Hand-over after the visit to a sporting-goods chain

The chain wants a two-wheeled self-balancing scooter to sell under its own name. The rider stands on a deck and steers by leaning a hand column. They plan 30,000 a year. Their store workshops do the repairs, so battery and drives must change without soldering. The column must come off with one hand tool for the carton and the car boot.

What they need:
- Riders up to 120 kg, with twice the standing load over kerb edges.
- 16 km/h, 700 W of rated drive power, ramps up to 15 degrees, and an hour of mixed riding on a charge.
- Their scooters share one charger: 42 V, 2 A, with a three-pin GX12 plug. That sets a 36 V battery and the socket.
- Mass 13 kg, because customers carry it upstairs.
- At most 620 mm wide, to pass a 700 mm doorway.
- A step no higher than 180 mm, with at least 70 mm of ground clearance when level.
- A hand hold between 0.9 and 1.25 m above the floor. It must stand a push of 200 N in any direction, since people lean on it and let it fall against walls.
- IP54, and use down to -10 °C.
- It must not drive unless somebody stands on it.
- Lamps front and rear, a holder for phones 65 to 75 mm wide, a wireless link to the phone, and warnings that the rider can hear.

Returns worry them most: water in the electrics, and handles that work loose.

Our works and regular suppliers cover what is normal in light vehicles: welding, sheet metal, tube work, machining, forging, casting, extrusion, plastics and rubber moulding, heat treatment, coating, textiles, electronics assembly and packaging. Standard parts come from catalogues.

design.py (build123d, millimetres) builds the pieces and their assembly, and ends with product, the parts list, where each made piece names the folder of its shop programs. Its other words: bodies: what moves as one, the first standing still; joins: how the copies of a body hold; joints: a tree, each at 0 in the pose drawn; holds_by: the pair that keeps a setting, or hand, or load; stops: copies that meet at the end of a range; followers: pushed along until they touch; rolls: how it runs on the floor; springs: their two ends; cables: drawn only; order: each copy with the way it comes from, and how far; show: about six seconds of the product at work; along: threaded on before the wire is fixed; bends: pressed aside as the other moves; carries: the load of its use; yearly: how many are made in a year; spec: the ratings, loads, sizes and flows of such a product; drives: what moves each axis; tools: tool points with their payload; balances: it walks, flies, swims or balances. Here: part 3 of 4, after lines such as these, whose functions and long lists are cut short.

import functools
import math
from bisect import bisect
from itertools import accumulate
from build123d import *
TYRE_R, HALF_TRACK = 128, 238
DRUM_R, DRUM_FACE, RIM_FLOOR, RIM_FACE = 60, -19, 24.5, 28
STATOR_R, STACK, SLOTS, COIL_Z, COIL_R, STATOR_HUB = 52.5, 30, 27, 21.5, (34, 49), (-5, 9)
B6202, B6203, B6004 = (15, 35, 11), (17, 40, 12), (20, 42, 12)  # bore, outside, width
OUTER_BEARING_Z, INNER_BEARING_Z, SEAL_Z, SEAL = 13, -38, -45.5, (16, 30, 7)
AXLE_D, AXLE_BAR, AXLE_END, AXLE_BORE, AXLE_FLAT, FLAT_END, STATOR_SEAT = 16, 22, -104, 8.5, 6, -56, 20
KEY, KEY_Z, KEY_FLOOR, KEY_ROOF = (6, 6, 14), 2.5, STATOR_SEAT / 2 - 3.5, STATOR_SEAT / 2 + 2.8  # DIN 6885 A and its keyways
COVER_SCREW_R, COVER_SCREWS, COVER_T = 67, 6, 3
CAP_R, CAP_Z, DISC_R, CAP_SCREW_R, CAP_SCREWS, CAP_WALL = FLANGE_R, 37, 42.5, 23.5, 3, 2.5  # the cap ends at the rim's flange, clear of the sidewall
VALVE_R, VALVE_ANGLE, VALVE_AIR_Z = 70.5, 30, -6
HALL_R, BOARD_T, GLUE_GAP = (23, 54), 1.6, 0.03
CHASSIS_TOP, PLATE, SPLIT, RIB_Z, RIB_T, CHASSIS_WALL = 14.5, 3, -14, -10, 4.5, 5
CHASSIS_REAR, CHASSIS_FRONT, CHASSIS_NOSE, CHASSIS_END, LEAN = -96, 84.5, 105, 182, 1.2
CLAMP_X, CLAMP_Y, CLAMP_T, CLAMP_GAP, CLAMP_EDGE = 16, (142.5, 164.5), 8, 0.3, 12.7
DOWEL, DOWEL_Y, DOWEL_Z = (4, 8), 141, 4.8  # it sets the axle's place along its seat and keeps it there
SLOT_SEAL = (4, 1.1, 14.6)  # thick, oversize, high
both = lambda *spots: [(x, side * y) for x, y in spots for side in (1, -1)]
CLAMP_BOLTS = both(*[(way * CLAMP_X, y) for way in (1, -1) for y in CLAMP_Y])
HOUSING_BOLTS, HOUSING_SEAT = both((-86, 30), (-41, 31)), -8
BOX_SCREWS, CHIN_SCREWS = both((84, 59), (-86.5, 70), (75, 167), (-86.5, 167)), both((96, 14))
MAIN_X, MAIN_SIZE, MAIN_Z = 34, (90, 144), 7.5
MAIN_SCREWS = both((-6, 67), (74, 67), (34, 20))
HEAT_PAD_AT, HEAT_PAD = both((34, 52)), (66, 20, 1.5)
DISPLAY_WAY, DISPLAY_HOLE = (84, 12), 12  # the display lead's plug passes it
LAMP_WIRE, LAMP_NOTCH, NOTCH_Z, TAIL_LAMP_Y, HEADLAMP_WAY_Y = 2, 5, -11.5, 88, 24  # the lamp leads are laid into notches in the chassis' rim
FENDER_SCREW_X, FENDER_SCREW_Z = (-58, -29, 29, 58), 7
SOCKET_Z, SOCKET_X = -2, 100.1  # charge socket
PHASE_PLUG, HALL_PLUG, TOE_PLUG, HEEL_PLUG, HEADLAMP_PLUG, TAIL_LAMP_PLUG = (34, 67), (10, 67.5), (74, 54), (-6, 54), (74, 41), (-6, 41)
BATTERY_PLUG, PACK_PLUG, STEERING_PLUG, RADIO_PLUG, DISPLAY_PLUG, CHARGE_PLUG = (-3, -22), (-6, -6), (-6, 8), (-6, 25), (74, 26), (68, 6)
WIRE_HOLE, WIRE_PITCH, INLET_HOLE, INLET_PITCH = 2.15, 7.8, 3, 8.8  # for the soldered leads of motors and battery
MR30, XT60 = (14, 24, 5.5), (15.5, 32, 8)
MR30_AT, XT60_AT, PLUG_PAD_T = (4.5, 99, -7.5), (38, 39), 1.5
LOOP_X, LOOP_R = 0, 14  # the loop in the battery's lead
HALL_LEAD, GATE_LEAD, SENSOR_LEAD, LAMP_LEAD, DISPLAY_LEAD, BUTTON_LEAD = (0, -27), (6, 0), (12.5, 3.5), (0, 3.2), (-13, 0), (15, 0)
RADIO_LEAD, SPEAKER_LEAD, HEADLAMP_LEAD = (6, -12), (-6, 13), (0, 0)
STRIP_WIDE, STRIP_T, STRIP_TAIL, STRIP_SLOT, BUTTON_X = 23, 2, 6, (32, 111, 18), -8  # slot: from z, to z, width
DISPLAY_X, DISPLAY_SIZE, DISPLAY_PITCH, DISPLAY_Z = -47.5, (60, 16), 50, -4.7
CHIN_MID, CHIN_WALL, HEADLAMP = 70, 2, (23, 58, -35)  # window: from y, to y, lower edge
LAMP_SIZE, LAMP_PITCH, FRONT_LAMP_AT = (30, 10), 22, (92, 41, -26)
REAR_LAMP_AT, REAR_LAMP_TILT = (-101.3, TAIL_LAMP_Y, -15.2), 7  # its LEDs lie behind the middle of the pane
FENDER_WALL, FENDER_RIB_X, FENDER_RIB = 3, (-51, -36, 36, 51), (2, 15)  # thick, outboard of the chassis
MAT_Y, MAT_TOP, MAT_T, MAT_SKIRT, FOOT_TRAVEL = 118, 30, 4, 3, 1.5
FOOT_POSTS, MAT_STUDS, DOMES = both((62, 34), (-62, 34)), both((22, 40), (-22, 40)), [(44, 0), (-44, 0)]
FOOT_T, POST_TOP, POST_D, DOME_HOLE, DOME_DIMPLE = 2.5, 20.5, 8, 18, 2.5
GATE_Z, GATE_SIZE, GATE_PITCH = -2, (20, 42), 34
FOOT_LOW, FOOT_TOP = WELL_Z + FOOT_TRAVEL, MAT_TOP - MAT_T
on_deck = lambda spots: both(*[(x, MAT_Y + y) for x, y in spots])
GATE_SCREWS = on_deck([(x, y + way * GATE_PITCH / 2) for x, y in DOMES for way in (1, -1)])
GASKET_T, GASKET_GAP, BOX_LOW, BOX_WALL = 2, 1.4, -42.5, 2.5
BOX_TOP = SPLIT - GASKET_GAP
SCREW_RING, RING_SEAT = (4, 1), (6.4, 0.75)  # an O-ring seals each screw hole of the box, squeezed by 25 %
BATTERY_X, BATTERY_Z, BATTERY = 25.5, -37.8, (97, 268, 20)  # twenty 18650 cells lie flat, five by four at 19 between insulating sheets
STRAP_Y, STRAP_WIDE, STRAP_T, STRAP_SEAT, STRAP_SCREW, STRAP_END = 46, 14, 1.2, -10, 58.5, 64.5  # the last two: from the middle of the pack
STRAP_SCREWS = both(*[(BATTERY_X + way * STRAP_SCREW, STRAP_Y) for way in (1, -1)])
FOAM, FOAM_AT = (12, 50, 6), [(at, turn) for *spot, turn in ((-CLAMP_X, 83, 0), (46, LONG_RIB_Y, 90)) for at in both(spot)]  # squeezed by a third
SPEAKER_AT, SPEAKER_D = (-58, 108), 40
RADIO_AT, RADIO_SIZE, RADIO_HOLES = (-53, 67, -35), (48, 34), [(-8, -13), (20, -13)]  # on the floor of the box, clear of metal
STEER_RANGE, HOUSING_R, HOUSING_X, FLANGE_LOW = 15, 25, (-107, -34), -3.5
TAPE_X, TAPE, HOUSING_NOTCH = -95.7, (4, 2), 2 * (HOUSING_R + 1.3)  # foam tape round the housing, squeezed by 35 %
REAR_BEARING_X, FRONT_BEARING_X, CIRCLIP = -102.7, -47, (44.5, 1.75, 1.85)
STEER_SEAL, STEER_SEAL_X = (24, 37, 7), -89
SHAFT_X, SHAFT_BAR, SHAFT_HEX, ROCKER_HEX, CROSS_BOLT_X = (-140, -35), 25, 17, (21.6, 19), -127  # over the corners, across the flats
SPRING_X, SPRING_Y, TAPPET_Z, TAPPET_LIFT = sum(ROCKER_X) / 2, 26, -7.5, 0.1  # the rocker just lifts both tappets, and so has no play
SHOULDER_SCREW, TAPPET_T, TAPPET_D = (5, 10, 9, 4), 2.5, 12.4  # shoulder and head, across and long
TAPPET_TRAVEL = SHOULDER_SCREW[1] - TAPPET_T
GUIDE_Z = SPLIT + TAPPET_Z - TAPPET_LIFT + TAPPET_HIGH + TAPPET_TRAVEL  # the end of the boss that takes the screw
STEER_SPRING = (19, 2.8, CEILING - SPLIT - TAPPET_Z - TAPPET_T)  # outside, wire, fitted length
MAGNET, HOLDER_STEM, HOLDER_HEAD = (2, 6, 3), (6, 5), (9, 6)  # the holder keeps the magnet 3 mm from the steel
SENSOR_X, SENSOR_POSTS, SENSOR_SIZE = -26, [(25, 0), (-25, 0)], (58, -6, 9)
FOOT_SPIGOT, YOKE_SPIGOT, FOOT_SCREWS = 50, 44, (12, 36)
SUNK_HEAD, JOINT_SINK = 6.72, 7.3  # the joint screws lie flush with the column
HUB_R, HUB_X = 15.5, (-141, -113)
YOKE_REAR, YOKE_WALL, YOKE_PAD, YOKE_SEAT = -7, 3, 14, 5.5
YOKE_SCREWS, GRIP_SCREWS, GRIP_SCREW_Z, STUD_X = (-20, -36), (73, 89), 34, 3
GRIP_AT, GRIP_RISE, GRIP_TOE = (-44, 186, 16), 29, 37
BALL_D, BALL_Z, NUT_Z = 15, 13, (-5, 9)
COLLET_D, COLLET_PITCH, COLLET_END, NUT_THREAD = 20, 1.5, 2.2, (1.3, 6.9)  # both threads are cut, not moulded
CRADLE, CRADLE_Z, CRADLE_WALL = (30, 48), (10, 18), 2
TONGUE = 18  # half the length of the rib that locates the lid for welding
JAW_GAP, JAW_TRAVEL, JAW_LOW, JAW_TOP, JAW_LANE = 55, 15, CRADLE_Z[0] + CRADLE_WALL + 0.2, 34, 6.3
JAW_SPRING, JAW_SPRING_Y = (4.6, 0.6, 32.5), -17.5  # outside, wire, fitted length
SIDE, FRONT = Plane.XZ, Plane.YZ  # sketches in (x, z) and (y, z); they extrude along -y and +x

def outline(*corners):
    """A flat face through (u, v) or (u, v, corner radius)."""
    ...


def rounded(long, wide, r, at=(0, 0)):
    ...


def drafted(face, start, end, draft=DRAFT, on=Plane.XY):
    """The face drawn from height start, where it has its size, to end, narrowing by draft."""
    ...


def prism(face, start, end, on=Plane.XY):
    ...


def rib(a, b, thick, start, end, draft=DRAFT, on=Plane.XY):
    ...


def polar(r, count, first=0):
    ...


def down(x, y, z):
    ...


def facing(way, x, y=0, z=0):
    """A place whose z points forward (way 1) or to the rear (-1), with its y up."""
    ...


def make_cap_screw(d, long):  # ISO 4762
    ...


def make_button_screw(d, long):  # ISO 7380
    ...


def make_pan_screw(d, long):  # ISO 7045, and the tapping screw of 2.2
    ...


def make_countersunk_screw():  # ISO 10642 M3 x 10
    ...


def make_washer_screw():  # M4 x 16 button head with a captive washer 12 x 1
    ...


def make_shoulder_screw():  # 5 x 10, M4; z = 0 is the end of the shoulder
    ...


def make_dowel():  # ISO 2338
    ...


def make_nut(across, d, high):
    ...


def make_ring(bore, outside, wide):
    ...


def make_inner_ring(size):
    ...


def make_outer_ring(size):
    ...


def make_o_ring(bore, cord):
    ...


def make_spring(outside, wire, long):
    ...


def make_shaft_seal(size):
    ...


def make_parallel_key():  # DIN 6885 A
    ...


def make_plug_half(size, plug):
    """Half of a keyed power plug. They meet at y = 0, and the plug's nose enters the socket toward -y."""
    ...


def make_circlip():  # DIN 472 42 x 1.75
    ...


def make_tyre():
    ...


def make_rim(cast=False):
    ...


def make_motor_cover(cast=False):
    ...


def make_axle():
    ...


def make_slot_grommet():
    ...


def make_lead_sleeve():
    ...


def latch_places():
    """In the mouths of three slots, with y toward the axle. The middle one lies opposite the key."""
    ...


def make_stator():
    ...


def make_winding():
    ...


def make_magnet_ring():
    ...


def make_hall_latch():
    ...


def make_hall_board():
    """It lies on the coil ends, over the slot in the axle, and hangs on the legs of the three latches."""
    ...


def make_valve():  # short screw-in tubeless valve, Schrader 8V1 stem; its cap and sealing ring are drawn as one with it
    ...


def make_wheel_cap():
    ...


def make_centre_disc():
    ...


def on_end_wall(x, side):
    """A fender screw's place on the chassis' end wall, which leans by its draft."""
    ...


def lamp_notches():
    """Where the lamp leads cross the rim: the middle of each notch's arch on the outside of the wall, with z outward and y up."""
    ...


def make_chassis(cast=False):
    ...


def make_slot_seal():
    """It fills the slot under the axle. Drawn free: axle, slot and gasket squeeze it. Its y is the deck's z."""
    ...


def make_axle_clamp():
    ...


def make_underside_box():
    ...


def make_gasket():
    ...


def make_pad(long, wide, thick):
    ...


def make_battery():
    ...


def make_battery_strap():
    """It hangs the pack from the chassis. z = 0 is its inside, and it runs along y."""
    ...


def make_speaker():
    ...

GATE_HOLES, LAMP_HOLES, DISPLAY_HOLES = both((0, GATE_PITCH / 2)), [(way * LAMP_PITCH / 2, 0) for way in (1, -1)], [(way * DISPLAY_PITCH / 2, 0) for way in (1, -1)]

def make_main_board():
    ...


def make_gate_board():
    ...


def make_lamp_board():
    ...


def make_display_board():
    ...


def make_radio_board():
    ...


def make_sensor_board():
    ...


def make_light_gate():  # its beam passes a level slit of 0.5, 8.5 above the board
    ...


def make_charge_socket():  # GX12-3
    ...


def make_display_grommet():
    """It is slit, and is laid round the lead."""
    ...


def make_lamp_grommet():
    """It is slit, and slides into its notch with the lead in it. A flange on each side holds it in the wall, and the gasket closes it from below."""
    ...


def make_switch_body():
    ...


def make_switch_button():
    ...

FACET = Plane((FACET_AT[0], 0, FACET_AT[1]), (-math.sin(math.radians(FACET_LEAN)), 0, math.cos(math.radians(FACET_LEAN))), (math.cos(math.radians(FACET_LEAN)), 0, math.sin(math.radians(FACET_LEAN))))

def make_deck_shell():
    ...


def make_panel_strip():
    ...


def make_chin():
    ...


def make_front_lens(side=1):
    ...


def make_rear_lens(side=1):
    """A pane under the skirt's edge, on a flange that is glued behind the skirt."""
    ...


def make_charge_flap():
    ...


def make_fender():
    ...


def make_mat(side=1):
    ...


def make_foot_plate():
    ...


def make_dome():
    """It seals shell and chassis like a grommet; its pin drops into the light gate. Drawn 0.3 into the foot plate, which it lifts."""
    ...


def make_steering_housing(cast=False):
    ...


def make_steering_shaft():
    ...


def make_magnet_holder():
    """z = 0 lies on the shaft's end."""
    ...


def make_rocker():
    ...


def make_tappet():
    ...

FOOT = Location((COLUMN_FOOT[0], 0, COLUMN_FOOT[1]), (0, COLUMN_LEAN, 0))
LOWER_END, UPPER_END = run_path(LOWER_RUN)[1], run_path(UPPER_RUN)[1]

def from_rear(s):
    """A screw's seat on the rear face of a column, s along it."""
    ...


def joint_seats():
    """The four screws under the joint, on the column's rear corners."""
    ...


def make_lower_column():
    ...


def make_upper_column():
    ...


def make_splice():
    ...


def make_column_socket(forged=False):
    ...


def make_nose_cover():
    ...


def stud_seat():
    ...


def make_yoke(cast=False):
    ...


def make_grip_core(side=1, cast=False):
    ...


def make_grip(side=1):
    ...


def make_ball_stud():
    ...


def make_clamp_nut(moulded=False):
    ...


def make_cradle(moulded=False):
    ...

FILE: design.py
def make_cradle_lid():
    with BuildPart() as lid:
        add(drafted(rounded(*CRADLE, 2.5), 0, CRADLE_WALL, 3))
        fillet(lid.faces().sort_by(Axis.Z)[-1].edges(), 0.8)
        add(rib((0, -TONGUE - 0.05), (0, TONGUE + 0.05), 1.4, 0, 0.7), mode=Mode.SUBTRACT)
    return lid.part


def jaw_hollow():
    return drafted(rounded(21.5, 5.6, 1, (0, CRADLE[1] / 2 + 4.75)), JAW_LOW, CRADLE_Z[1] - 0.4, 1)


def make_jaw():
    low, high, end, face = JAW_LOW, CRADLE_Z[1] - 0.2, CRADLE[1] / 2, JAW_GAP / 2
    lug, tail = end - CRADLE_WALL - 0.1 - JAW_TRAVEL, JAW_SPRING_Y - 3.5
    with BuildPart() as jaw:
        add(drafted(outline((1, tail), (12.9, tail), (12.9, lug), (11.6, lug), (11.6, end + 2), (1, end + 2)), low, high, 1))
        add(drafted(rounded(26, 9.5, 1.5, (0, end + 4.75)), low, CRADLE_Z[1] + CRADLE_WALL, 1))
        add(prism(outline((face, low + 2), (face + 4.6, low + 2), (face + 4.4, JAW_TOP - 7, 20), (face + 2.2, JAW_TOP), (face + 0.25, JAW_TOP)), -14, 14, FRONT) &
            prism(outline((-12.4, low), (12.4, low), (12, JAW_TOP - 9, 12), (6, JAW_TOP + 0.1, 4), (-6, JAW_TOP + 0.1, 4), (-12, JAW_TOP - 9, 12)), 0, -40, SIDE))
        add([rib((JAW_LANE, JAW_SPRING_Y), (JAW_LANE, end - 4), JAW_SPRING[0] + 0.8, high, low, 1), jaw_hollow()], mode=Mode.SUBTRACT)
    return jaw.part


# ---------------------------------------------------------------- places
SIDES = (1, -1)  # left, right
DECK = Pos(0, 0, TYRE_R)
HALVES = [DECK * Rot(0, 0, 90 - 90 * side) for side in SIDES]
WHEELS = [half * Pos(0, HALF_TRACK, 0) * Rot(-90, 0, 0) for half in HALVES]
PANEL = DECK * FACET.location
STEERING = DECK * Pos(0, 0, SPLIT)
LOWER = STEERING * FOOT
UPPER = LOWER * LOWER_END
HANDLEBAR = Pos((UPPER * UPPER_END).position)
GRIPS = [HANDLEBAR * Pos(GRIP_AT[0], side * GRIP_AT[1], GRIP_AT[2]) * Rot(0, -GRIP_RISE, 0) * Rot(0, 0, -side * GRIP_TOE) for side in SIDES]
BALL = HANDLEBAR * stud_seat().location * Pos(0, 0, BALL_Z)
JAWS = [BALL * Rot(0, 0, 90 - 90 * side) for side in SIDES]
JAW_SPRING_Z = (CRADLE_Z[0] + CRADLE_WALL + CRADLE_Z[1]) / 2
CLAMP_Z, BOX_SEAT, BATTERY_TOP = -AXLE_FLAT - CLAMP_T, BOX_TOP - BOX_WALL, BATTERY_Z + BATTERY[2]
MOTOR_LINKS = [DECK * Pos(MR30_AT[0], side * MR30_AT[1], MR30_AT[2]) * Rot(0, 0, 90 - 90 * side) for side in SIDES]
BATTERY_LINK = DECK * Pos(*XT60_AT, BATTERY_TOP + PLUG_PAD_T) * Rot(0, 0, -90)
HEADLAMPS = [DECK * facing(1, FRONT_LAMP_AT[0] - BOARD_T, side * FRONT_LAMP_AT[1], FRONT_LAMP_AT[2]) for side in SIDES]
TAIL_LAMPS = [DECK * facing(-1, REAR_LAMP_AT[0] + BOARD_T, side * REAR_LAMP_AT[1], REAR_LAMP_AT[2]) * Rot(0, 0, -side * REAR_LAMP_TILT) for side in SIDES]
DISPLAY = PANEL * Pos(DISPLAY_X, 0, DISPLAY_Z - BOARD_T)
SENSOR = STEERING * facing(-1, SENSOR_X + BOARD_T)
RADIO = DECK * Pos(*RADIO_AT)
TAPPETS = [STEERING * Pos(SPRING_X, side * SPRING_Y, TAPPET_Z) for side in SIDES]

if __name__ == "__main__":
    tyre, rim, motor_cover, axle, winding, magnet_ring = make_tyre(), make_rim(), make_motor_cover(), make_axle(), make_winding(), make_magnet_ring()
    hall_board, valve, shaft_seal, wheel_cap, centre_disc = make_hall_board(), make_valve(), make_shaft_seal(SEAL), make_wheel_cap(), make_centre_disc()
    axle_clamp, fender, foot_plate, dome, jaw = make_axle_clamp(), make_fender(), make_foot_plate(), make_dome(), make_jaw()
    gate_board, light_gate, lamp_board, tail_lamp_board = make_gate_board(), make_light_gate(), make_lamp_board(), make_lamp_board()
    lamp_grommet, slot_grommet, lead_sleeve, stator_key = make_lamp_grommet(), make_slot_grommet(), make_lead_sleeve(), make_parallel_key()
    motor_socket, motor_plug, slot_seal, screw_ring = make_plug_half(MR30, False), make_plug_half(MR30, True), make_slot_seal(), make_o_ring(*SCREW_RING)
    steering_spring, jaw_spring, foam_pad, thermal_pad = make_spring(*STEER_SPRING), make_spring(*JAW_SPRING), make_pad(*FOAM), make_pad(*HEAT_PAD)
    dowel, hall_latch, tappet, shoulder_screw, battery_strap = make_dowel(), make_hall_latch(), make_tappet(), make_shoulder_screw(), make_battery_strap()
    cover_screw, cap_screw, clamp_screw, housing_screw = make_cap_screw(4, 10), make_pan_screw(4, 10), make_cap_screw(8, 25), make_cap_screw(6, 20)
    board_screw, sensor_screw, case_screw, chin_screw, tapping_screw = make_pan_screw(3, 8), make_pan_screw(3, 6), make_pan_screw(4, 12), make_pan_screw(4, 16), make_pan_screw(2.2, 6.5)
    foot_screw, joint_screw, yoke_screw, plate_screw = make_button_screw(6, 16), make_countersunk_screw(), make_button_screw(5, 10), make_washer_screw()
    small_inner, small_outer, large_inner, large_outer = make_inner_ring(B6202), make_outer_ring(B6202), make_inner_ring(B6203), make_outer_ring(B6203)
    assembly = Compound(children=[
        DECK * make_chassis(),  # Chassis-1
        *[half * Pos(0, DOWEL_Y, DOWEL_Z) * dowel for half in HALVES],  # Axle dowel
        *[half * Pos(0, sum(CLAMP_Y) / 2, CLAMP_Z) * axle_clamp for half in HALVES],  # Axle clamp
        *[DECK * down(*at, CLAMP_Z) * clamp_screw for at in CLAMP_BOLTS],  # Clamp screw
        *[half * Pos(0, CLAMP_Y[1] + CLAMP_EDGE + SLOT_SEAL[0], 0) * SIDE.location * slot_seal for half in HALVES],  # Slot seal
        *[wheel * axle for wheel in WHEELS],  # Axle
        *[wheel * Plane((0, KEY_FLOOR, KEY_Z), (0, 0, 1), (0, 1, 0)).location * stator_key for wheel in WHEELS],  # Stator key
        *[wheel * slot_grommet for wheel in WHEELS],  # Slot grommet
        *[wheel * lead_sleeve for wheel in WHEELS],  # Lead sleeve
        *[place * motor_socket for place in MOTOR_LINKS],  # Motor socket
        *[place * motor_plug for place in MOTOR_LINKS],  # Motor plug
        *[wheel * make_stator() for wheel in WHEELS],  # Stator
        *[wheel * winding for wheel in WHEELS],  # Winding
        *[wheel * Pos(0, 0, -COIL_Z) * Rot(0, 180, 0) * hall_board for wheel in WHEELS],  # Hall board
        *[wheel * place * hall_latch for wheel in WHEELS for place in latch_places()],  # Hall latch
        *[wheel * Pos(0, 0, OUTER_BEARING_Z) * small_inner for wheel in WHEELS],  # Hub bearing inner ring
        *[wheel * Pos(0, 0, OUTER_BEARING_Z) * small_outer for wheel in WHEELS],  # Hub bearing outer ring
        *[wheel * Pos(0, 0, INNER_BEARING_Z) * large_inner for wheel in WHEELS],  # Cover bearing inner ring
        *[wheel * Pos(0, 0, INNER_BEARING_Z) * large_outer for wheel in WHEELS],  # Cover bearing outer ring
        *[wheel * Pos(0, 0, SEAL_Z) * shaft_seal for wheel in WHEELS],  # Shaft seal
        *[wheel * rim for wheel in WHEELS],  # Rim
        *[wheel * magnet_ring for wheel in WHEELS],  # Magnet ring
        *[wheel * motor_cover for wheel in WHEELS],  # Motor cover
        *[wheel * down(*at, DRUM_FACE - COVER_T) * cover_screw for wheel in WHEELS for at in polar(COVER_SCREW_R, COVER_SCREWS)],  # Cover screw
        *[wheel * down(*polar(VALVE_R, 1, VALVE_ANGLE)[0], DRUM_FACE) * valve for wheel in WHEELS],  # Valve
        *[DECK * Pos(0, side * HALF_TRACK, 0) * Rot(-90, 0, 0) * tyre for side in SIDES],  # Tyre
        *[wheel * wheel_cap for wheel in WHEELS],  # Wheel cap
        *[wheel * Pos(*at, RIM_FACE + CAP_WALL) * cap_screw for wheel in WHEELS for at in polar(CAP_SCREW_R, CAP_SCREWS)],  # Cap screw
        *[wheel * centre_disc for wheel in WHEELS],  # Centre disc
        *[half * Pos(0, CHASSIS_END, 0) * fender for half in HALVES],  # Fender
        *[DECK * on_end_wall(x, side) * Pos(0, 0, FENDER_WALL) * case_screw for side in SIDES for x in FENDER_SCREW_X],  # Fender screw
        DECK * make_deck_shell(),  # Deck shell-1
        *[half * Pos(0, MAT_Y, 0) * foot_plate for half in HALVES],  # Foot plate
        *[DECK * Pos(*at, POST_TOP) * plate_screw for at in on_deck(FOOT_POSTS)],  # Plate screw
        DECK * Pos(0, MAT_Y, 0) * make_mat(),  # Left mat-1
        DECK * Pos(0, -MAT_Y, 0) * make_mat(-1),  # Right mat-1
        *[DECK * Pos(*at, 0) * dome for at in on_deck(DOMES)],  # Dome
        *[DECK * Pos(*at, GATE_Z - BOARD_T) * gate_board for at in on_deck(DOMES)],  # Gate board
        *[DECK * Pos(*at, GATE_Z) * light_gate for at in on_deck(DOMES)],  # Light gate
        *[DECK * down(*at, GATE_Z - BOARD_T) * board_screw for at in GATE_SCREWS],  # Gate screw
        DECK * down(MAIN_X, 0, MAIN_Z) * make_main_board(),  # Main board-1
        *[DECK * Pos(*at, MAIN_Z) * thermal_pad for at in HEAT_PAD_AT],  # Thermal pad
        *[DECK * down(*at, MAIN_Z - BOARD_T) * board_screw for at in MAIN_SCREWS],  # Board screw
        PANEL * make_panel_strip(),  # Panel strip-1
        DISPLAY * make_display_board(),  # Display board-1
        *[DISPLAY * down(*at, 0) * tapping_screw for at in DISPLAY_HOLES],  # Display screw
        PANEL * Pos(BUTTON_X, 0, STRIP_T) * make_switch_body(),  # Power switch-1
        PANEL * Pos(BUTTON_X, 0, STRIP_T) * make_switch_button(),  # Power button-1
        PANEL * down(BUTTON_X, 0, 0.1) * make_nut(14, 12, 3),  # Switch nut-1
        DECK * facing(1, SOCKET_X, 0, SOCKET_Z) * make_charge_socket(),  # Charge socket-1
        DECK * make_charge_flap(),  # Charge flap-1
        DECK * Pos(*DISPLAY_WAY, CHASSIS_TOP) * make_display_grommet(),  # Display grommet-1
        *[DECK * place * lamp_grommet for place in lamp_notches()],  # Lamp grommet
        DECK * make_chin(),  # Chin-1
        *[DECK * down(*at, BOX_SEAT - CHIN_WALL) * chin_screw for at in CHIN_SCREWS],  # Chin screw
        DECK * make_front_lens(),  # Left headlamp lens-1
        DECK * make_front_lens(-1),  # Right headlamp lens-1

        DECK * make_rear_lens(),  # Left tail lens-1
        DECK * make_rear_lens(-1),  # Right tail lens-1
        *[place * lamp_board for place in HEADLAMPS],  # Headlamp board
        *[place * tail_lamp_board for place in TAIL_LAMPS],  # Tail lamp board
        DECK * Pos(0, 0, BOX_TOP) * make_gasket(),  # Gasket-1
        DECK * make_underside_box(),  # Underside box-1
        *[DECK * Pos(*at, BOX_TOP - RING_SEAT[1] / 2) * screw_ring for at in BOX_SCREWS + CHIN_SCREWS],  # Screw O-ring
        *[DECK * down(*at, BOX_SEAT) * case_screw for at in BOX_SCREWS],  # Box screw
        DECK * Pos(BATTERY_X, 0, BATTERY_Z) * make_battery(),  # Battery-1
        *[DECK * Pos(BATTERY_X, side * STRAP_Y, BATTERY_Z) * Rot(0, 0, 90) * battery_strap for side in SIDES],  # Battery strap
        *[DECK * down(*at, STRAP_SEAT - STRAP_T) * case_screw for at in STRAP_SCREWS],  # Strap screw
        BATTERY_LINK * Pos(0, 0, -PLUG_PAD_T) * make_pad(XT60[0] + 3, XT60[1] + 3, PLUG_PAD_T),  # Battery tape-1
        BATTERY_LINK * make_plug_half(XT60, False),  # Battery socket-1
        BATTERY_LINK * make_plug_half(XT60, True),  # Battery plug-1
        *[DECK * Pos(*at, BATTERY_TOP) * Rot(0, 0, turn) * foam_pad for at, turn in FOAM_AT],  # Foam pad
        DECK * down(*SPEAKER_AT, BOX_LOW + BOX_WALL + 1) * make_speaker(),  # Speaker-1
        RADIO * make_radio_board(),  # Radio board-1
        *[RADIO * Pos(*at, BOARD_T) * tapping_screw for at in RADIO_HOLES],  # Radio screw
        STEERING * make_steering_housing(),  # Steering housing-1
        STEERING * facing(1, TAPE_X) * make_ring(2 * HOUSING_R, 2 * (HOUSING_R + TAPE[1]), TAPE[0]),  # Housing seal-1
        *[STEERING * down(*at, FLANGE_LOW) * housing_screw for at in HOUSING_BOLTS],  # Housing screw
        STEERING * facing(1, FRONT_BEARING_X) * large_inner,  # Front bearing inner ring-1
        STEERING * facing(1, FRONT_BEARING_X) * large_outer,  # Front bearing outer ring-1
        STEERING * facing(1, REAR_BEARING_X) * make_inner_ring(B6004),  # Rear bearing inner ring-1
        STEERING * facing(1, REAR_BEARING_X) * make_outer_ring(B6004),  # Rear bearing outer ring-1
        STEERING * facing(-1, REAR_BEARING_X) * make_circlip(),  # Circlip-1
        STEERING * facing(1, STEER_SEAL_X) * make_shaft_seal(STEER_SEAL),  # Steering seal-1
        STEERING * make_steering_shaft(),  # Steering shaft-1
        STEERING * make_rocker(),  # Rocker-1
        STEERING * facing(1, SHAFT_X[1]) * make_magnet_holder(),  # Magnet holder-1
        STEERING * facing(-1, SHAFT_X[1] + HOLDER_HEAD[1]) * make_ring(*MAGNET),  # Steering magnet-1
        SENSOR * make_sensor_board(),  # Sensor board-1
        *[STEERING * facing(1, SENSOR_X + BOARD_T, *at) * sensor_screw for at in SENSOR_POSTS],  # Sensor screw
        *[place * tappet for place in TAPPETS],  # Tappet
        *[place * Pos(0, 0, TAPPET_T) * steering_spring for place in TAPPETS],  # Steering spring
        *[DECK * down(*at, GUIDE_Z) * shoulder_screw for at in both((SPRING_X, SPRING_Y))],  # Shoulder screw
        STEERING * make_column_socket(),  # Column socket-1
        STEERING * down(CROSS_BOLT_X, 0, 1.5 - HUB_R) * housing_screw,  # Cross screw-1
        STEERING * make_nose_cover(),  # Nose cover-1
        LOWER * make_lower_column(),  # Lower column-1
        *[LOWER * from_rear(s).location * foot_screw for s in FOOT_SCREWS],  # Foot screw
        UPPER * make_splice(),  # Splice-1
        *[UPPER * seat.offset((SUNK_HEAD - JOINT_SINK) / 2).location * joint_screw for seat in joint_seats()],  # Joint screw
        UPPER * make_upper_column(),  # Upper column-1
        *[UPPER * UPPER_END * from_rear(s).location * yoke_screw for s in YOKE_SCREWS],  # Yoke screw
        HANDLEBAR * make_yoke(),  # Yoke-1
        GRIPS[0] * make_grip_core(),  # Left grip core-1
        GRIPS[1] * make_grip_core(-1),  # Right grip core-1
        GRIPS[0] * make_grip(),  # Left grip-1
        GRIPS[1] * make_grip(-1),  # Right grip-1
        *[HANDLEBAR * facing(-1, YOKE_SEAT, side * y, GRIP_SCREW_Z) * housing_screw for side in SIDES for y in GRIP_SCREWS],  # Grip screw
        BALL * make_ball_stud(),  # Ball stud-1
        BALL * make_clamp_nut(),  # Clamp nut-1
        BALL * make_cradle(),  # Cradle-1
        BALL * Pos(0, 0, CRADLE_Z[1]) * make_cradle_lid(),  # Cradle lid-1
        *[place * jaw for place in JAWS],  # Jaw
        *[place * Pos(JAW_LANE, JAW_SPRING_Y, JAW_SPRING_Z) * Rot(-90, 0, 0) * jaw_spring for place in JAWS],  # Jaw spring
    ])


# ---------------------------------------------------------------- product
X, Y, Z = [1, 0, 0], [0, 1, 0], [0, 0, 1]
BACK, RIGHT, DOWN = [-1, 0, 0], [0, -1, 0], [0, 0, -1]
HANDS = ("left", "right")
LEAD_Z, UNDER_BEAM = RIB_Z - 3.5, (SPLIT + BATTERY_TOP) / 2


def spot(place, *at):
    return [round(v, 2) for v in (place * Pos(*at)).position]


def heading(place, *way):
    return [round(v, 4) for v in ((place * Pos(*way)).position - place.position).normalized()]


def copies(name, count, first=1):
    return [f"{name}-{k}" for k in range(first, first + count)]


def made(folder, material, finish, **more):
    return {"folder": folder, "material": material, "finish": finish, **more}


def bought(name, material, finish, grams, **more):
    return {"bought": name, "material": material, "finish": finish, "grams": grams, **more}


def thread(male, d, pitch, start, end):
    return {"threads": [{"male": male, "d": d, "pitch": pitch, "from": [0, 0, start], "to": [0, 0, end]}]}


def put(what, way=None, travel=40, **more):
    return {"put": [what] if isinstance(what, str) else what, **({"from": way, "travel": travel} if way else {}), **more}


def group(name, *steps):
    return {"group": name, "steps": list(steps)}


def bearing(name, n=1):
    return [f"{name} bearing inner ring-{n}", f"{name} bearing outer ring-{n}"]


def lead(d, *stations):
    """A lead on the frame through (place, point, direction)."""
    return {"d": d, "finish": "black rubber", "through": [["frame", spot(place, *at), heading(place, *way)] for place, at, way in stations]}


def run(*points, side=1):
    """Stations in the deck's place, each (x, y, z) and then its direction. side -1 mirrors them."""
    return [(DECK, (x, side * y, z), (u, side * v, w)) for x, y, z, u, v, w in points]


def plugged(at, side=1, straight=5):
    """The last stations of a lead, straight up into the main board."""
    return [(DECK, (at[0], side * at[1], MAIN_Z - BOARD_T - rise), Z) for rise in (straight, 0)]


def at_link(place, size, end, way, x=0):
    """The station at the back of a power plug (end 1) or of its socket (-1), for a lead that runs along way."""
    return place, (x, end * size[1] / 2, size[2] / 2), (0, way, 0)


def service_loop(aside):
    """One core from the battery's plug, round a loop on top of the pack, toward the main board. The loop lets the pack lie beside the chassis while it is plugged in."""
    (x, y), z, r = XT60_AT, BATTERY_TOP + 2.2, LOOP_R + aside
    end = x + XT60[1] / 2
    return [at_link(BATTERY_LINK, XT60, 1, 1, aside), *run((end + r, y + LOOP_R, z, 0, 1, 0), (end, y + LOOP_R + r, z, -1, 0, 0), (LOOP_X + LOOP_R, y + LOOP_R + r, z, -1, 0, 0),
                                                           (LOOP_X - aside, y + LOOP_R, z, 0, -1, 0), (LOOP_X - aside, 14, z, 0, -1, 0))]


def battery_leads():
    """Plus, minus and the pack's signal: from the pack to its socket, and from the plug to the main board."""
    pitch, (x, y) = XT60[0] / 4, BATTERY_PLUG
    cores = [(3.6, pitch, (x, y + INLET_PITCH / 2)), (3.6, -pitch, (x, y - INLET_PITCH / 2)), (1.2, 0, PACK_PLUG)]
    return [cable for d, aside, pad in cores for cable in (lead(d, (BATTERY_LINK, (aside, -XT60[1] / 2 - 11, -PLUG_PAD_T), (0, 1, 1)), at_link(BATTERY_LINK, XT60, -1, 1, aside)),
                                                           lead(d, *service_loop(aside), *plugged(pad)))]


def side_leads(s, wheel, link, headlamp, tail_lamp):
    """The leads of one side. They cross the chassis in the gap between its ribs and the battery."""
    in_axle = lambda x, r, bend: [(wheel, (s * x, -r, bend), Y), (wheel, (s * x, 0, bend - r), DOWN), (wheel, (s * x, 0, AXLE_END - 6), DOWN)]
    gate = lambda x: run((x + GATE_LEAD[0], MAT_Y, GATE_Z - BOARD_T, *DOWN), (x + GATE_LEAD[0], MAT_Y - 11, LEAD_Z, *RIGHT), side=s)
    nose = [(CHASSIS_NOSE + 1, HEADLAMP_WAY_Y, NOTCH_Z, *BACK), (CHASSIS_NOSE - 8, HEADLAMP_WAY_Y, NOTCH_Z, *BACK)]
    slack = [(89, 34, -38, 0.3, -1, 0), (101, 25, -35, 1, -0.5, 0.7), (109, 16, -22, 0.4, -0.4, 1), (110.6, 19, -13, -0.1, 1, 0.5)]  # so that the chin is plugged in before it goes on
    return [
        lead(4, (wheel, (s * 6, -COIL_R[0], -18.3), Y), *in_axle(1.3, 12.5, -15.5), at_link(link, MR30, 1, -1)),
        lead(4, at_link(link, MR30, -1, -1), *run((21, PHASE_PLUG[1] + 2, -8, 1, -0.3, 0), side=s), plugged(PHASE_PLUG, s)[1]),
        lead(2.5, (wheel, (*HALL_LEAD, -COIL_Z), Z), (wheel, (-s * 2.2, -18.5, -13.5), Y), *in_axle(-2.2, 12, -13.5), *run((-6.5, 108, -5, *RIGHT), (-6.5, 80, -6, *RIGHT), (2, 67.5, -8, *X), side=s), plugged(HALL_PLUG, s)[1]),
        lead(2, *gate(DOMES[0][0]), *run((76, 88, UNDER_BEAM, *RIGHT), (76, 74, UNDER_BEAM, *RIGHT), side=s), *plugged(TOE_PLUG, s)),
        lead(2, *gate(DOMES[1][0]), *run((-36, 70, LEAD_Z, *RIGHT), (-24, 56.6, UNDER_BEAM, *X), (-14, 56.6, UNDER_BEAM, *X), side=s), *plugged(HEEL_PLUG, s)),
        lead(LAMP_WIRE, (headlamp, (*HEADLAMP_LEAD, -2), RIGHT), *run(*slack, *nose, (82, 33, -9, -0.7, 0.7, 0.1), side=s), *plugged(HEADLAMP_PLUG, s)),
        lead(LAMP_WIRE, (tail_lamp, (*LAMP_LEAD, 0), DOWN), *run((CHASSIS_REAR, TAIL_LAMP_Y, NOTCH_Z, *X), (CHASSIS_REAR + 6, TAIL_LAMP_Y, NOTCH_Z, *X), (-68, 79, LEAD_Z, 0.7, -0.7, 0),
                                                                 (-36, 54.4, UNDER_BEAM, *X), (-16, 54.4, UNDER_BEAM, *X), side=s), *plugged(TAIL_LAMP_PLUG, s)),
    ]


def wheel_steps(n):
    out, inward = (Y, RIGHT) if n == 1 else (RIGHT, Y)
    return [group(f"rotor {n}", put(f"Rim-{n}"), put(f"Magnet ring-{n}", inward, 50), put(bearing("Hub", n), inward, 60), put(f"Valve-{n}", inward, 30), put(f"Tyre-{n}", out, 80)),
            group(f"cover {n}", put(f"Motor cover-{n}"), put(f"Shaft seal-{n}", out), put(bearing("Cover", n), out)),
            group(f"hall {n}", put(f"Hall board-{n}"), put(copies("Hall latch", 3, 3 * n - 2), out, 15)),
            group(f"wheel {n}", put(f"Axle-{n}"), put(f"Stator key-{n}", DOWN, 15), put(f"Slot grommet-{n}", Z, 15), put(f"Lead sleeve-{n}", inward, 90),
                  put([f"Stator-{n}", f"Winding-{n}"], out, 50), put(f"@hall {n}", inward), put(f"@rotor {n}", out, 70), put(f"@cover {n}", inward, 100),
                  put(copies("Cover screw", COVER_SCREWS, COVER_SCREWS * (n - 1) + 1), inward, 30), put(f"Wheel cap-{n}", out, 20),
                  put(copies("Cap screw", CAP_SCREWS, CAP_SCREWS * (n - 1) + 1), out, 20), put(f"Centre disc-{n}", out, 20))]


def wheel_body(n):
    names = ("Rim", "Magnet ring", "Motor cover", "Hub bearing outer ring", "Cover bearing outer ring", "Shaft seal", "Valve", "Tyre", "Wheel cap", "Centre disc")
    return [f"{name}-{n}" for name in names] + copies("Cover screw", COVER_SCREWS, COVER_SCREWS * (n - 1) + 1) + copies("Cap screw", CAP_SCREWS, CAP_SCREWS * (n - 1) + 1)


def wheel_joins(n):
    pairs = [("Stator", "Axle", "press"), ("Stator key", "Axle", "press"), ("Hall board", "Winding", "glue"), ("Magnet ring", "Rim", "glue"), ("Centre disc", "Wheel cap", "snap"),
             ("Hub bearing outer ring", "Rim", "press"), ("Cover bearing outer ring", "Motor cover", "press"), ("Shaft seal", "Motor cover", "press"),
             ("Slot grommet", "Axle", "press"), ("Lead sleeve", "Axle", "press"),
             ("Tyre", "Rim", "press")]  # the air in the tyre holds its beads against the flanges
    latches = [[latch, f"{on}-{n}", how] for latch in copies("Hall latch", 3, 3 * n - 2) for on, how in (("Stator", "glue"), ("Hall board", "solder"))]
    return [[f"{a}-{n}", f"{b}-{n}", how] for a, b, how in pairs] + latches


WHITE, BLACK, GREEN = "white plastic", "black plastic", "#22c862 plastic"
A380, STATOR = "aluminium A380", "hub motor stator 105 x 30, 27 slots, 17 turns a tooth in star, wound for 36 V 350 W"
SWITCH = "panel push button 12 mm, momentary, flush, 2 A"
OUT_OF_PANEL, INTO_PANEL = heading(PANEL, 0, 0, 1), heading(PANEL, 0, 0, -1)
LAMPS = [("Left headlamp", "Headlamp board-1", BACK), ("Right headlamp", "Headlamp board-2", BACK), ("Left tail", "Tail lamp board-1", X), ("Right tail", "Tail lamp board-2", X)]
LINKS = [("Motor", "MR30 connector pair, 3 poles, 30 A peak", 1.5), ("Battery", "XT60I connector pair, 2 poles and a signal pin, 30 A, 60 A peak", 3.5)]
RIDER_KG = 120
TAPPET_RANGE = [-TAPPET_LIFT, TAPPET_TRAVEL - TAPPET_LIFT]

product = {
    "name": "Self-balancing scooter with hand column",
    "yearly": 30000,
    "pieces": {
        "Chassis": made("chassis", A380, "black paint"),
        "Axle clamp": made("axle_clamp", "structural steel S355", "zinc steel"),
        "Axle": made("axle", "alloy steel 42CrMo4", "zinc steel"),
        "Rim": made("rim", A380, "black paint"),
        "Motor cover": made("motor_cover", A380, "black paint"),
        "Wheel cap": made("wheel_cap", "ABS", WHITE),
        "Centre disc": made("centre_disc", "ABS", BLACK),
        "Fender": made("fender", "ABS", WHITE),
        "Deck shell": made("deck_shell", "ABS", WHITE),
        "Foot plate": made("foot_plate", "ABS", BLACK),
        "Left mat": made("left_mat", "rubber EPDM", "black rubber"),
        "Right mat": made("right_mat", "rubber EPDM", "black rubber"),
        "Dome": made("dome", "silicone", "black rubber"),
        "Panel strip": made("panel_strip", "PC", BLACK),  # smoked, so that the lamps shine through
        "Charge flap": made("charge_flap", "rubber EPDM", "black rubber"),
        "Chin": made("chin", "ABS", WHITE),
        "Left headlamp lens": made("left_headlamp_lens", "PC", "clear"),
        "Right headlamp lens": made("right_headlamp_lens", "PC", "clear"),
        "Left tail lens": made("left_tail_lens", "PC", "clear"),
        "Right tail lens": made("right_tail_lens", "PC", "clear"),
        "Gasket": made("gasket", "foam", "black rubber"),
        "Slot seal": made("slot_seal", "foam", "black rubber"),
        "Foam pad": made("foam_pad", "foam", "black rubber"),
        "Battery strap": made("battery_strap", "galvanised steel DX51D", "zinc steel"),
        "Underside box": made("underside_box", "PC-ABS V0", BLACK),
        "Main board": made("main_board", "FR4", "green plastic"),
        "Display board": made("display_board", "FR4", "green plastic"),
        "Hall board": made("hall_board", "FR4", "green plastic"),
        "Gate board": made("gate_board", "FR4", "green plastic"),
        "Headlamp board": made("headlamp_board", "FR4", WHITE),
        "Tail lamp board": made("tail_lamp_board", "FR4", WHITE),
        "Sensor board": made("sensor_board", "FR4", "green plastic"),
        "Radio board": made("radio_board", "FR4", "green plastic"),
        "Steering housing": made("steering_housing", A380, "aluminium"),
        "Steering shaft": made("steering_shaft", "alloy steel 42CrMo4", "zinc steel", threads=[
            {"male": False, "d": 6, "pitch": 1, "from": [CROSS_BOLT_X, 0, -SHAFT_HEX / 2], "to": [CROSS_BOLT_X, 0, SHAFT_HEX / 2]}]),
        "Rocker": made("rocker", "sintered steel", "steel"),
        "Tappet": made("tappet", "sintered steel", "steel"),
        "Magnet holder": made("magnet_holder", "ABS", BLACK),
        "Steering spring": made("steering_spring", "spring steel", "steel"),
        "Column socket": made("column_socket", "aluminium 6061-T6", "black paint"),
        "Nose cover": made("nose_cover", "ABS", WHITE),
        "Lower column": made("lower_column", "aluminium 6063-T6", "black paint"),
        "Upper column": made("upper_column", "aluminium 6063-T6", "black paint"),
        "Splice": made("splice", "aluminium 6061-T6", "aluminium"),
        "Yoke": made("yoke", A380, "black paint"),
        "Left grip core": made("left_grip_core", A380, "black paint"),  # its seat shows beside the yoke
        "Right grip core": made("right_grip_core", A380, "black paint"),
        "Left grip": made("left_grip", "foam", "black rubber"),
        "Right grip": made("right_grip", "foam", "black rubber"),
        "Clamp nut": made("clamp_nut", "ABS", GREEN, **thread(False, COLLET_D, COLLET_PITCH, *NUT_THREAD)),
        "Cradle": made("cradle", "ABS", BLACK, **thread(True, COLLET_D, COLLET_PITCH, COLLET_END, NUT_THREAD[1])),
        "Cradle lid": made("cradle_lid", "ABS", BLACK),
        "Jaw": made("jaw", "ABS", GREEN),
        "Jaw spring": made("jaw_spring", "stainless steel 304", "steel"),
        "Stator": bought(STATOR, "electrical steel M400-50A", "steel", 900),
        "Winding": bought(STATOR, "copper", "copper", 330),
        "Magnet ring": bought("hub motor rotor ring 120 x 30, steel with 30 neodymium magnets", "steel", "steel", 550),
        "Tyre": bought("tubeless tyre 70/65-6.5", "rubber", "black rubber", 550),
        "Valve": bought("screw-in tubeless valve M8, Schrader 8V1", "brass", "brass", 12, **thread(True, 8, 1.25, 0, -8)),
        "Shaft seal": bought("rotary shaft seal 16 x 30 x 7, type A, nbr", "rubber", "black rubber", 7.8),
        "Steering seal": bought("rotary shaft seal 24 x 37 x 7, type A, nbr", "rubber", "black rubber", 9),
        "Hall latch": bought("Hall latch DRV5013, flat TO-92, 5 V", "plastic", BLACK, 0.1),
        "Steering magnet": bought("ring magnet 6 x 2 x 3, magnetised across, neodymium", "neodymium magnet", "nickel", 0.57),
        "Shoulder screw": bought("shoulder screw 5 x 10, M4, 12.9", "alloy steel 12.9", "blackened steel", 4, **thread(True, 4, 0.7, -2, -8)),
        "Battery": bought("lithium battery pack 36 V 4.4 Ah, 10S2P 18650 of 20 A, with 40 A protection board, thermistor and warning output", "plastic", "#2060c0 plastic", 1050),
        "Speaker": bought("mylar loudspeaker, 40 mm, 8 ohm, 2 W", "steel", BLACK, 10),
        "Thermal pad": bought("thermal pad 66 x 20 x 1.5, 3 W/mK", "silicone", "grey rubber", 5),
        "Display grommet": bought("split cable grommet for a 12 mm hole, bore 2.5", "rubber", "black rubber", 0.7),
        "Lamp grommet": bought("split slide-in cable grommet for a 5 mm notch, bore 2", "rubber", "black rubber", 0.1),
        "Slot grommet": bought("push-in oval grommet for a slot of 18 x 8.4", "silicone", "black rubber", 0.3),
        "Lead sleeve": bought("silicone sleeving 7.5 x 0.5", "silicone", "black rubber", 1.1),
        "Housing seal": bought("self-adhesive closed-cell foam tape 4 x 2", "foam", "black rubber", 0.2),
        "Battery tape": bought("double-sided foam tape, 1.5 thick", "foam", "black rubber", 0.1),
        "Stator key": bought("parallel key DIN6885 A 6 x 6 x 14, steel C45", "steel C45", "bright steel", 3.59),
        **{f"{name} {half}": bought(kind, "plastic", "yellow plastic", grams) for name, kind, grams in LINKS for half in ("socket", "plug")},
        "Light gate": bought("slotted infrared light gate, 5 mm gap, level slit 0.5, 5 V", "plastic", BLACK, 1),
        "Charge socket": bought("GX aviation connector, 12 mm panel socket, 3 pins, 125 V, 5 A", "brass", "chrome", 6, **thread(True, 12, 1, 0, 9.5)),
        "Power switch": bought(SWITCH, "stainless steel", "blackened steel", 7, **thread(True, 12, 0.75, 0, -12)),
        "Power button": bought(SWITCH, "stainless steel", "blackened steel", 1),
        "Switch nut": bought("panel nut M12 x 0.75", "brass", "chrome", 1.4, **thread(False, 12, 0.75, 0, 3)),
        "Circlip": bought("bore circlip DIN 472 42 x 1.75, groove 44.5 x 1.85", "spring steel", "blackened steel", 5.4, flexible=True),
        "Ball stud": bought("ball stud 15 mm, M6", "steel", "blackened steel", 17, **thread(True, 6, 1, -BALL_Z, -BALL_Z - 8)),
        "Plate screw": bought("button head screw M4 x 16 with captive washer 12 x 1", "steel", "zinc steel", 3, **thread(True, 4, 0.7, 0, -15)),
        **{f"{name} bearing {ring} ring": {"bought": f"BEARING {size}"} for name, size in (("Hub", 6202), ("Cover", 6203), ("Front", 6203), ("Rear", 6004)) for ring in ("inner", "outer")},  # all sealed, 2RS
        "Screw O-ring": {"bought": "ORING 4x1"},
        "Axle dowel": {"bought": "ISO2338 4x8"},
        # All machine screws carry a thread-locking patch
        "Clamp screw": {"bought": "ISO4762 M8x25"},
        "Housing screw": {"bought": "ISO4762 M6x20"},
        "Cross screw": {"bought": "ISO4762 M6x20"},
        "Cover screw": {"bought": "ISO4762 M4x10"},
        "Grip screw": {"bought": "ISO4762 M6x20", "finish": "blackened steel"},
        "Foot screw": {"bought": "ISO7380 M6x16", "finish": "blackened steel"},
        "Yoke screw": {"bought": "ISO7380 M5x10", "finish": "blackened steel"},
        "Joint screw": {"bought": "ISO10642 M3x10", "finish": "blackened steel"},
        "Cap screw": {"bought": "ISO7045 M4x10"},
        "Chin screw": {"bought": "ISO7045 M4x16"},
        "Sensor screw": {"bought": "ISO7045 M3x6"},
        **{f"{name} screw": {"bought": "TAPPING 2.2x6.5"} for name in ("Display", "Radio")},
        **{f"{name} screw": {"bought": "ISO7045 M4x12"} for name in ("Box", "Fender", "Strap")},
        **{f"{name} screw": {"bought": "ISO7045 M3x8"} for name in ("Board", "Gate")},
    },
    "bodies": {
        "frame": ["Chassis-1"],
        "left wheel": wheel_body(1),
        "right wheel": wheel_body(2),
        "column": [f"{name}-1" for name in ("Steering shaft", "Front bearing inner ring", "Rear bearing inner ring", "Rocker", "Magnet holder", "Steering magnet", "Column socket", "Cross screw", "Nose cover", "Lower column",
                                            "Splice", "Upper column", "Yoke", "Left grip core", "Right grip core", "Left grip", "Right grip", "Ball stud")]
        + copies("Foot screw", 2) + copies("Joint screw", 4) + copies("Yoke screw", 2) + copies("Grip screw", 4),
        "left foot": ["Foot plate-1", "Left mat-1"],
        "right foot": ["Foot plate-2", "Right mat-1"],
        "left tappet": ["Tappet-1", "Steering spring-1"],
        "right tappet": ["Tappet-2", "Steering spring-2"],
        "button": ["Power button-1"],
        "cradle": ["Cradle-1", "Cradle lid-1", "Clamp nut-1", *copies("Jaw spring", 2)],
        "left jaw": ["Jaw-1"],
        "right jaw": ["Jaw-2"],
    },
    "joins": [
        *wheel_joins(1), *wheel_joins(2),
        *[[f"Light gate-{n}", f"Gate board-{n}", "solder"] for n in range(1, 5)],
        *[[f"Dome-{n}", "Chassis-1", "snap"] for n in range(1, 5)],
        *[[board, f"{lens} lens-1", "glue"] for lens, board, way in LAMPS],  # on the lens's pins, sealed with silicone
        *[[f"{hand} headlamp lens-1", "Chin-1", "glue"] for hand in ("Left", "Right")],
        *[[f"{hand} tail lens-1", "Deck shell-1", "glue"] for hand in ("Left", "Right")],
        *[[f"{hand} grip-1", f"{hand} grip core-1", "overmould"] for hand in ("Left", "Right")],
        *[[f"{hand} mat-1", f"Foot plate-{n}", "snap"] for n, hand in enumerate(("Left", "Right"), 1)],
        *[[pad, on, "glue"] for name, count, on in (("Foam", 4, "Battery-1"), ("Thermal", 2, "Main board-1")) for pad in copies(f"{name} pad", count)],  # self-adhesive
        *[[f"{name} bearing outer ring-1", "Steering housing-1", "press"] for name in ("Front", "Rear")],
        *[[f"{name} bearing inner ring-1", "Steering shaft-1", "press"] for name in ("Front", "Rear")],
        *[[name, "Chassis-1", "press"] for name in ("Display grommet-1", *copies("Axle dowel", 2))],
        *[["Battery tape-1", on, "glue"] for on in ("Battery-1", "Battery socket-1")],
        *[[f"Slot seal-{n}", f"Axle clamp-{n}", "glue"] for n in (1, 2)],  # self-adhesive, on the clamp's edge
        # The motors' sockets and the panel strip are held by thin double-sided tape and peel off for service
        *[[socket, "Chassis-1", "glue"] for socket in copies("Motor socket", 2)], ["Panel strip-1", "Deck shell-1", "glue"],
        ["Charge flap-1", "Deck shell-1", "glue"],  # at its upper end only: the rest bends up for charging
        ["Housing seal-1", "Steering housing-1", "glue"], ["Speaker-1", "Underside box-1", "glue"], ["Gasket-1", "Underside box-1", "glue"],
        ["Circlip-1", "Steering housing-1", "snap"], ["Steering seal-1", "Steering housing-1", "press"], ["Nose cover-1", "Column socket-1", "glue"],
        ["Rocker-1", "Steering shaft-1", "glue"],  # the hexagon carries the torque; retaining compound takes up its play
        ["Magnet holder-1", "Steering shaft-1", "glue"], ["Steering magnet-1", "Magnet holder-1", "glue"],  # at any angle: the encoder reads a full turn, and the upright is stored at the end of the line
        ["Splice-1", "Upper column-1", "glue"], ["Cradle lid-1", "Cradle-1", "weld"],  # ultrasonic
        # Sealant closes each motor cover's face, the axle's bore round the leads, and the screw threads that run through the chassis
    ],
    "joints": [
        *[{"name": f"{hand} wheel", "type": "hinge", "on": "frame", "moves": f"{hand} wheel", "at": spot(wheel, 0, 0, 0), "axis": Y} for hand, wheel in zip(HANDS, WHEELS)],
        {"name": "steering", "type": "hinge", "on": "frame", "moves": "column", "at": spot(STEERING, REAR_BEARING_X, 0, 0), "axis": X, "range": [-STEER_RANGE, STEER_RANGE]},
        *[{"name": f"{hand} tappet", "type": "slide", "on": "frame", "moves": f"{hand} tappet", "at": spot(place, 0, 0, 0), "axis": Z, "range": TAPPET_RANGE} for hand, place in zip(HANDS, TAPPETS)],
        *[{"name": f"{hand} foot", "type": "slide", "on": "frame", "moves": f"{hand} foot", "at": spot(half, 0, MAT_Y, FOOT_LOW), "axis": DOWN, "range": [0, FOOT_TRAVEL]} for hand, half in zip(HANDS, HALVES)],
        {"name": "power", "type": "slide", "on": "frame", "moves": "button", "at": spot(PANEL, BUTTON_X, 0, STRIP_T), "axis": INTO_PANEL, "range": [0, 1.5], "holds_by": ["Power button-1", "Power switch-1"]},
        # The clamp nut is screwed up until the ball holds; its own turn is left out
        {"name": "phone", "type": "ball", "on": "column", "moves": "cradle", "at": spot(BALL, 0, 0, 0), "axis": Z, "range": [-20, 20], "holds_by": ["Clamp nut-1", "Ball stud-1"]},
        *[{"name": f"{hand} jaw", "type": "slide", "on": "cradle", "moves": f"{hand} jaw", "at": spot(place, JAW_LANE, 0, JAW_SPRING_Z), "axis": heading(place, 0, 1, 0), "range": [0, JAW_TRAVEL]} for hand, place in zip(HANDS, JAWS)],
    ],
    "stops": [
        *[{"joint": "steering", "at": side * STEER_RANGE, "between": ["Rocker-1", "Chassis-1"]} for side in SIDES],
        *[{"joint": f"{hand} tappet", "at": at, "between": [f"Tappet-{n}", on]} for n, hand in enumerate(HANDS, 1) for at, on in zip(TAPPET_RANGE, (f"Shoulder screw-{n}", "Chassis-1"))],
        *[{"joint": f"{hand} foot", "at": FOOT_TRAVEL, "between": [f"Foot plate-{n}", "Deck shell-1"]} for n, hand in enumerate(HANDS, 1)],
        *[{"joint": f"{hand} jaw", "at": at, "between": [f"Jaw-{n}", "Cradle-1"]} for n, hand in enumerate(HANDS, 1) for at in (0, JAW_TRAVEL)],
    ],
    "followers": [{"joint": f"{hand} tappet", "between": [f"Tappet-{n}", "Rocker-1"], "toward": -1} for n, hand in enumerate(HANDS, 1)],
    "springs": [
        *[{"copy": f"Steering spring-{n}", "from": ["frame", spot(place, 0, 0, TAPPET_T + STEER_SPRING[2])], "to": [f"{hand} tappet", spot(place, 0, 0, TAPPET_T)]} for n, (hand, place) in enumerate(zip(HANDS, TAPPETS), 1)],
        *[{"copy": f"Jaw spring-{n}", "from": ["cradle", spot(place, JAW_LANE, JAW_SPRING_Y + JAW_SPRING[2], JAW_SPRING_Z)], "to": [f"{hand} jaw", spot(place, JAW_LANE, JAW_SPRING_Y, JAW_SPRING_Z)]}
          for n, (hand, place) in enumerate(zip(HANDS, JAWS), 1)],
    ],
    "bends": [[f"Dome-{n}", f"Foot plate-{2 - n % 2}"] for n in range(1, 5)],
    "drives": [{"joint": f"{hand} wheel", "by": [f"Stator-{n}", f"Magnet ring-{n}"], "rated": 10.5, "peak": 22.5, "speed": 1990, "brake": False} for n, hand in enumerate(HANDS, 1)],
    "rolls": {"along": X, "wheels": [[f"{hand} wheel", f"Tyre-{n}"] for n, hand in enumerate(HANDS, 1)]},
    "balances": True,
    "tools": [{"on": f"{hand} mat-1", "at": spot(half, 0, MAT_Y, MAT_TOP), "payload_kg": RIDER_KG / 2} for hand, half in zip(("Left", "Right"), HALVES)],
    "carries": [{"on": ["Left mat-1", "Right mat-1"], "newtons": round(RIDER_KG * 9.81)}],
    "spec": {"size": [None, 550, None], "grams": 13000, "volts": 36, "watts": 700, "ip": 54, "run_hours": 1},
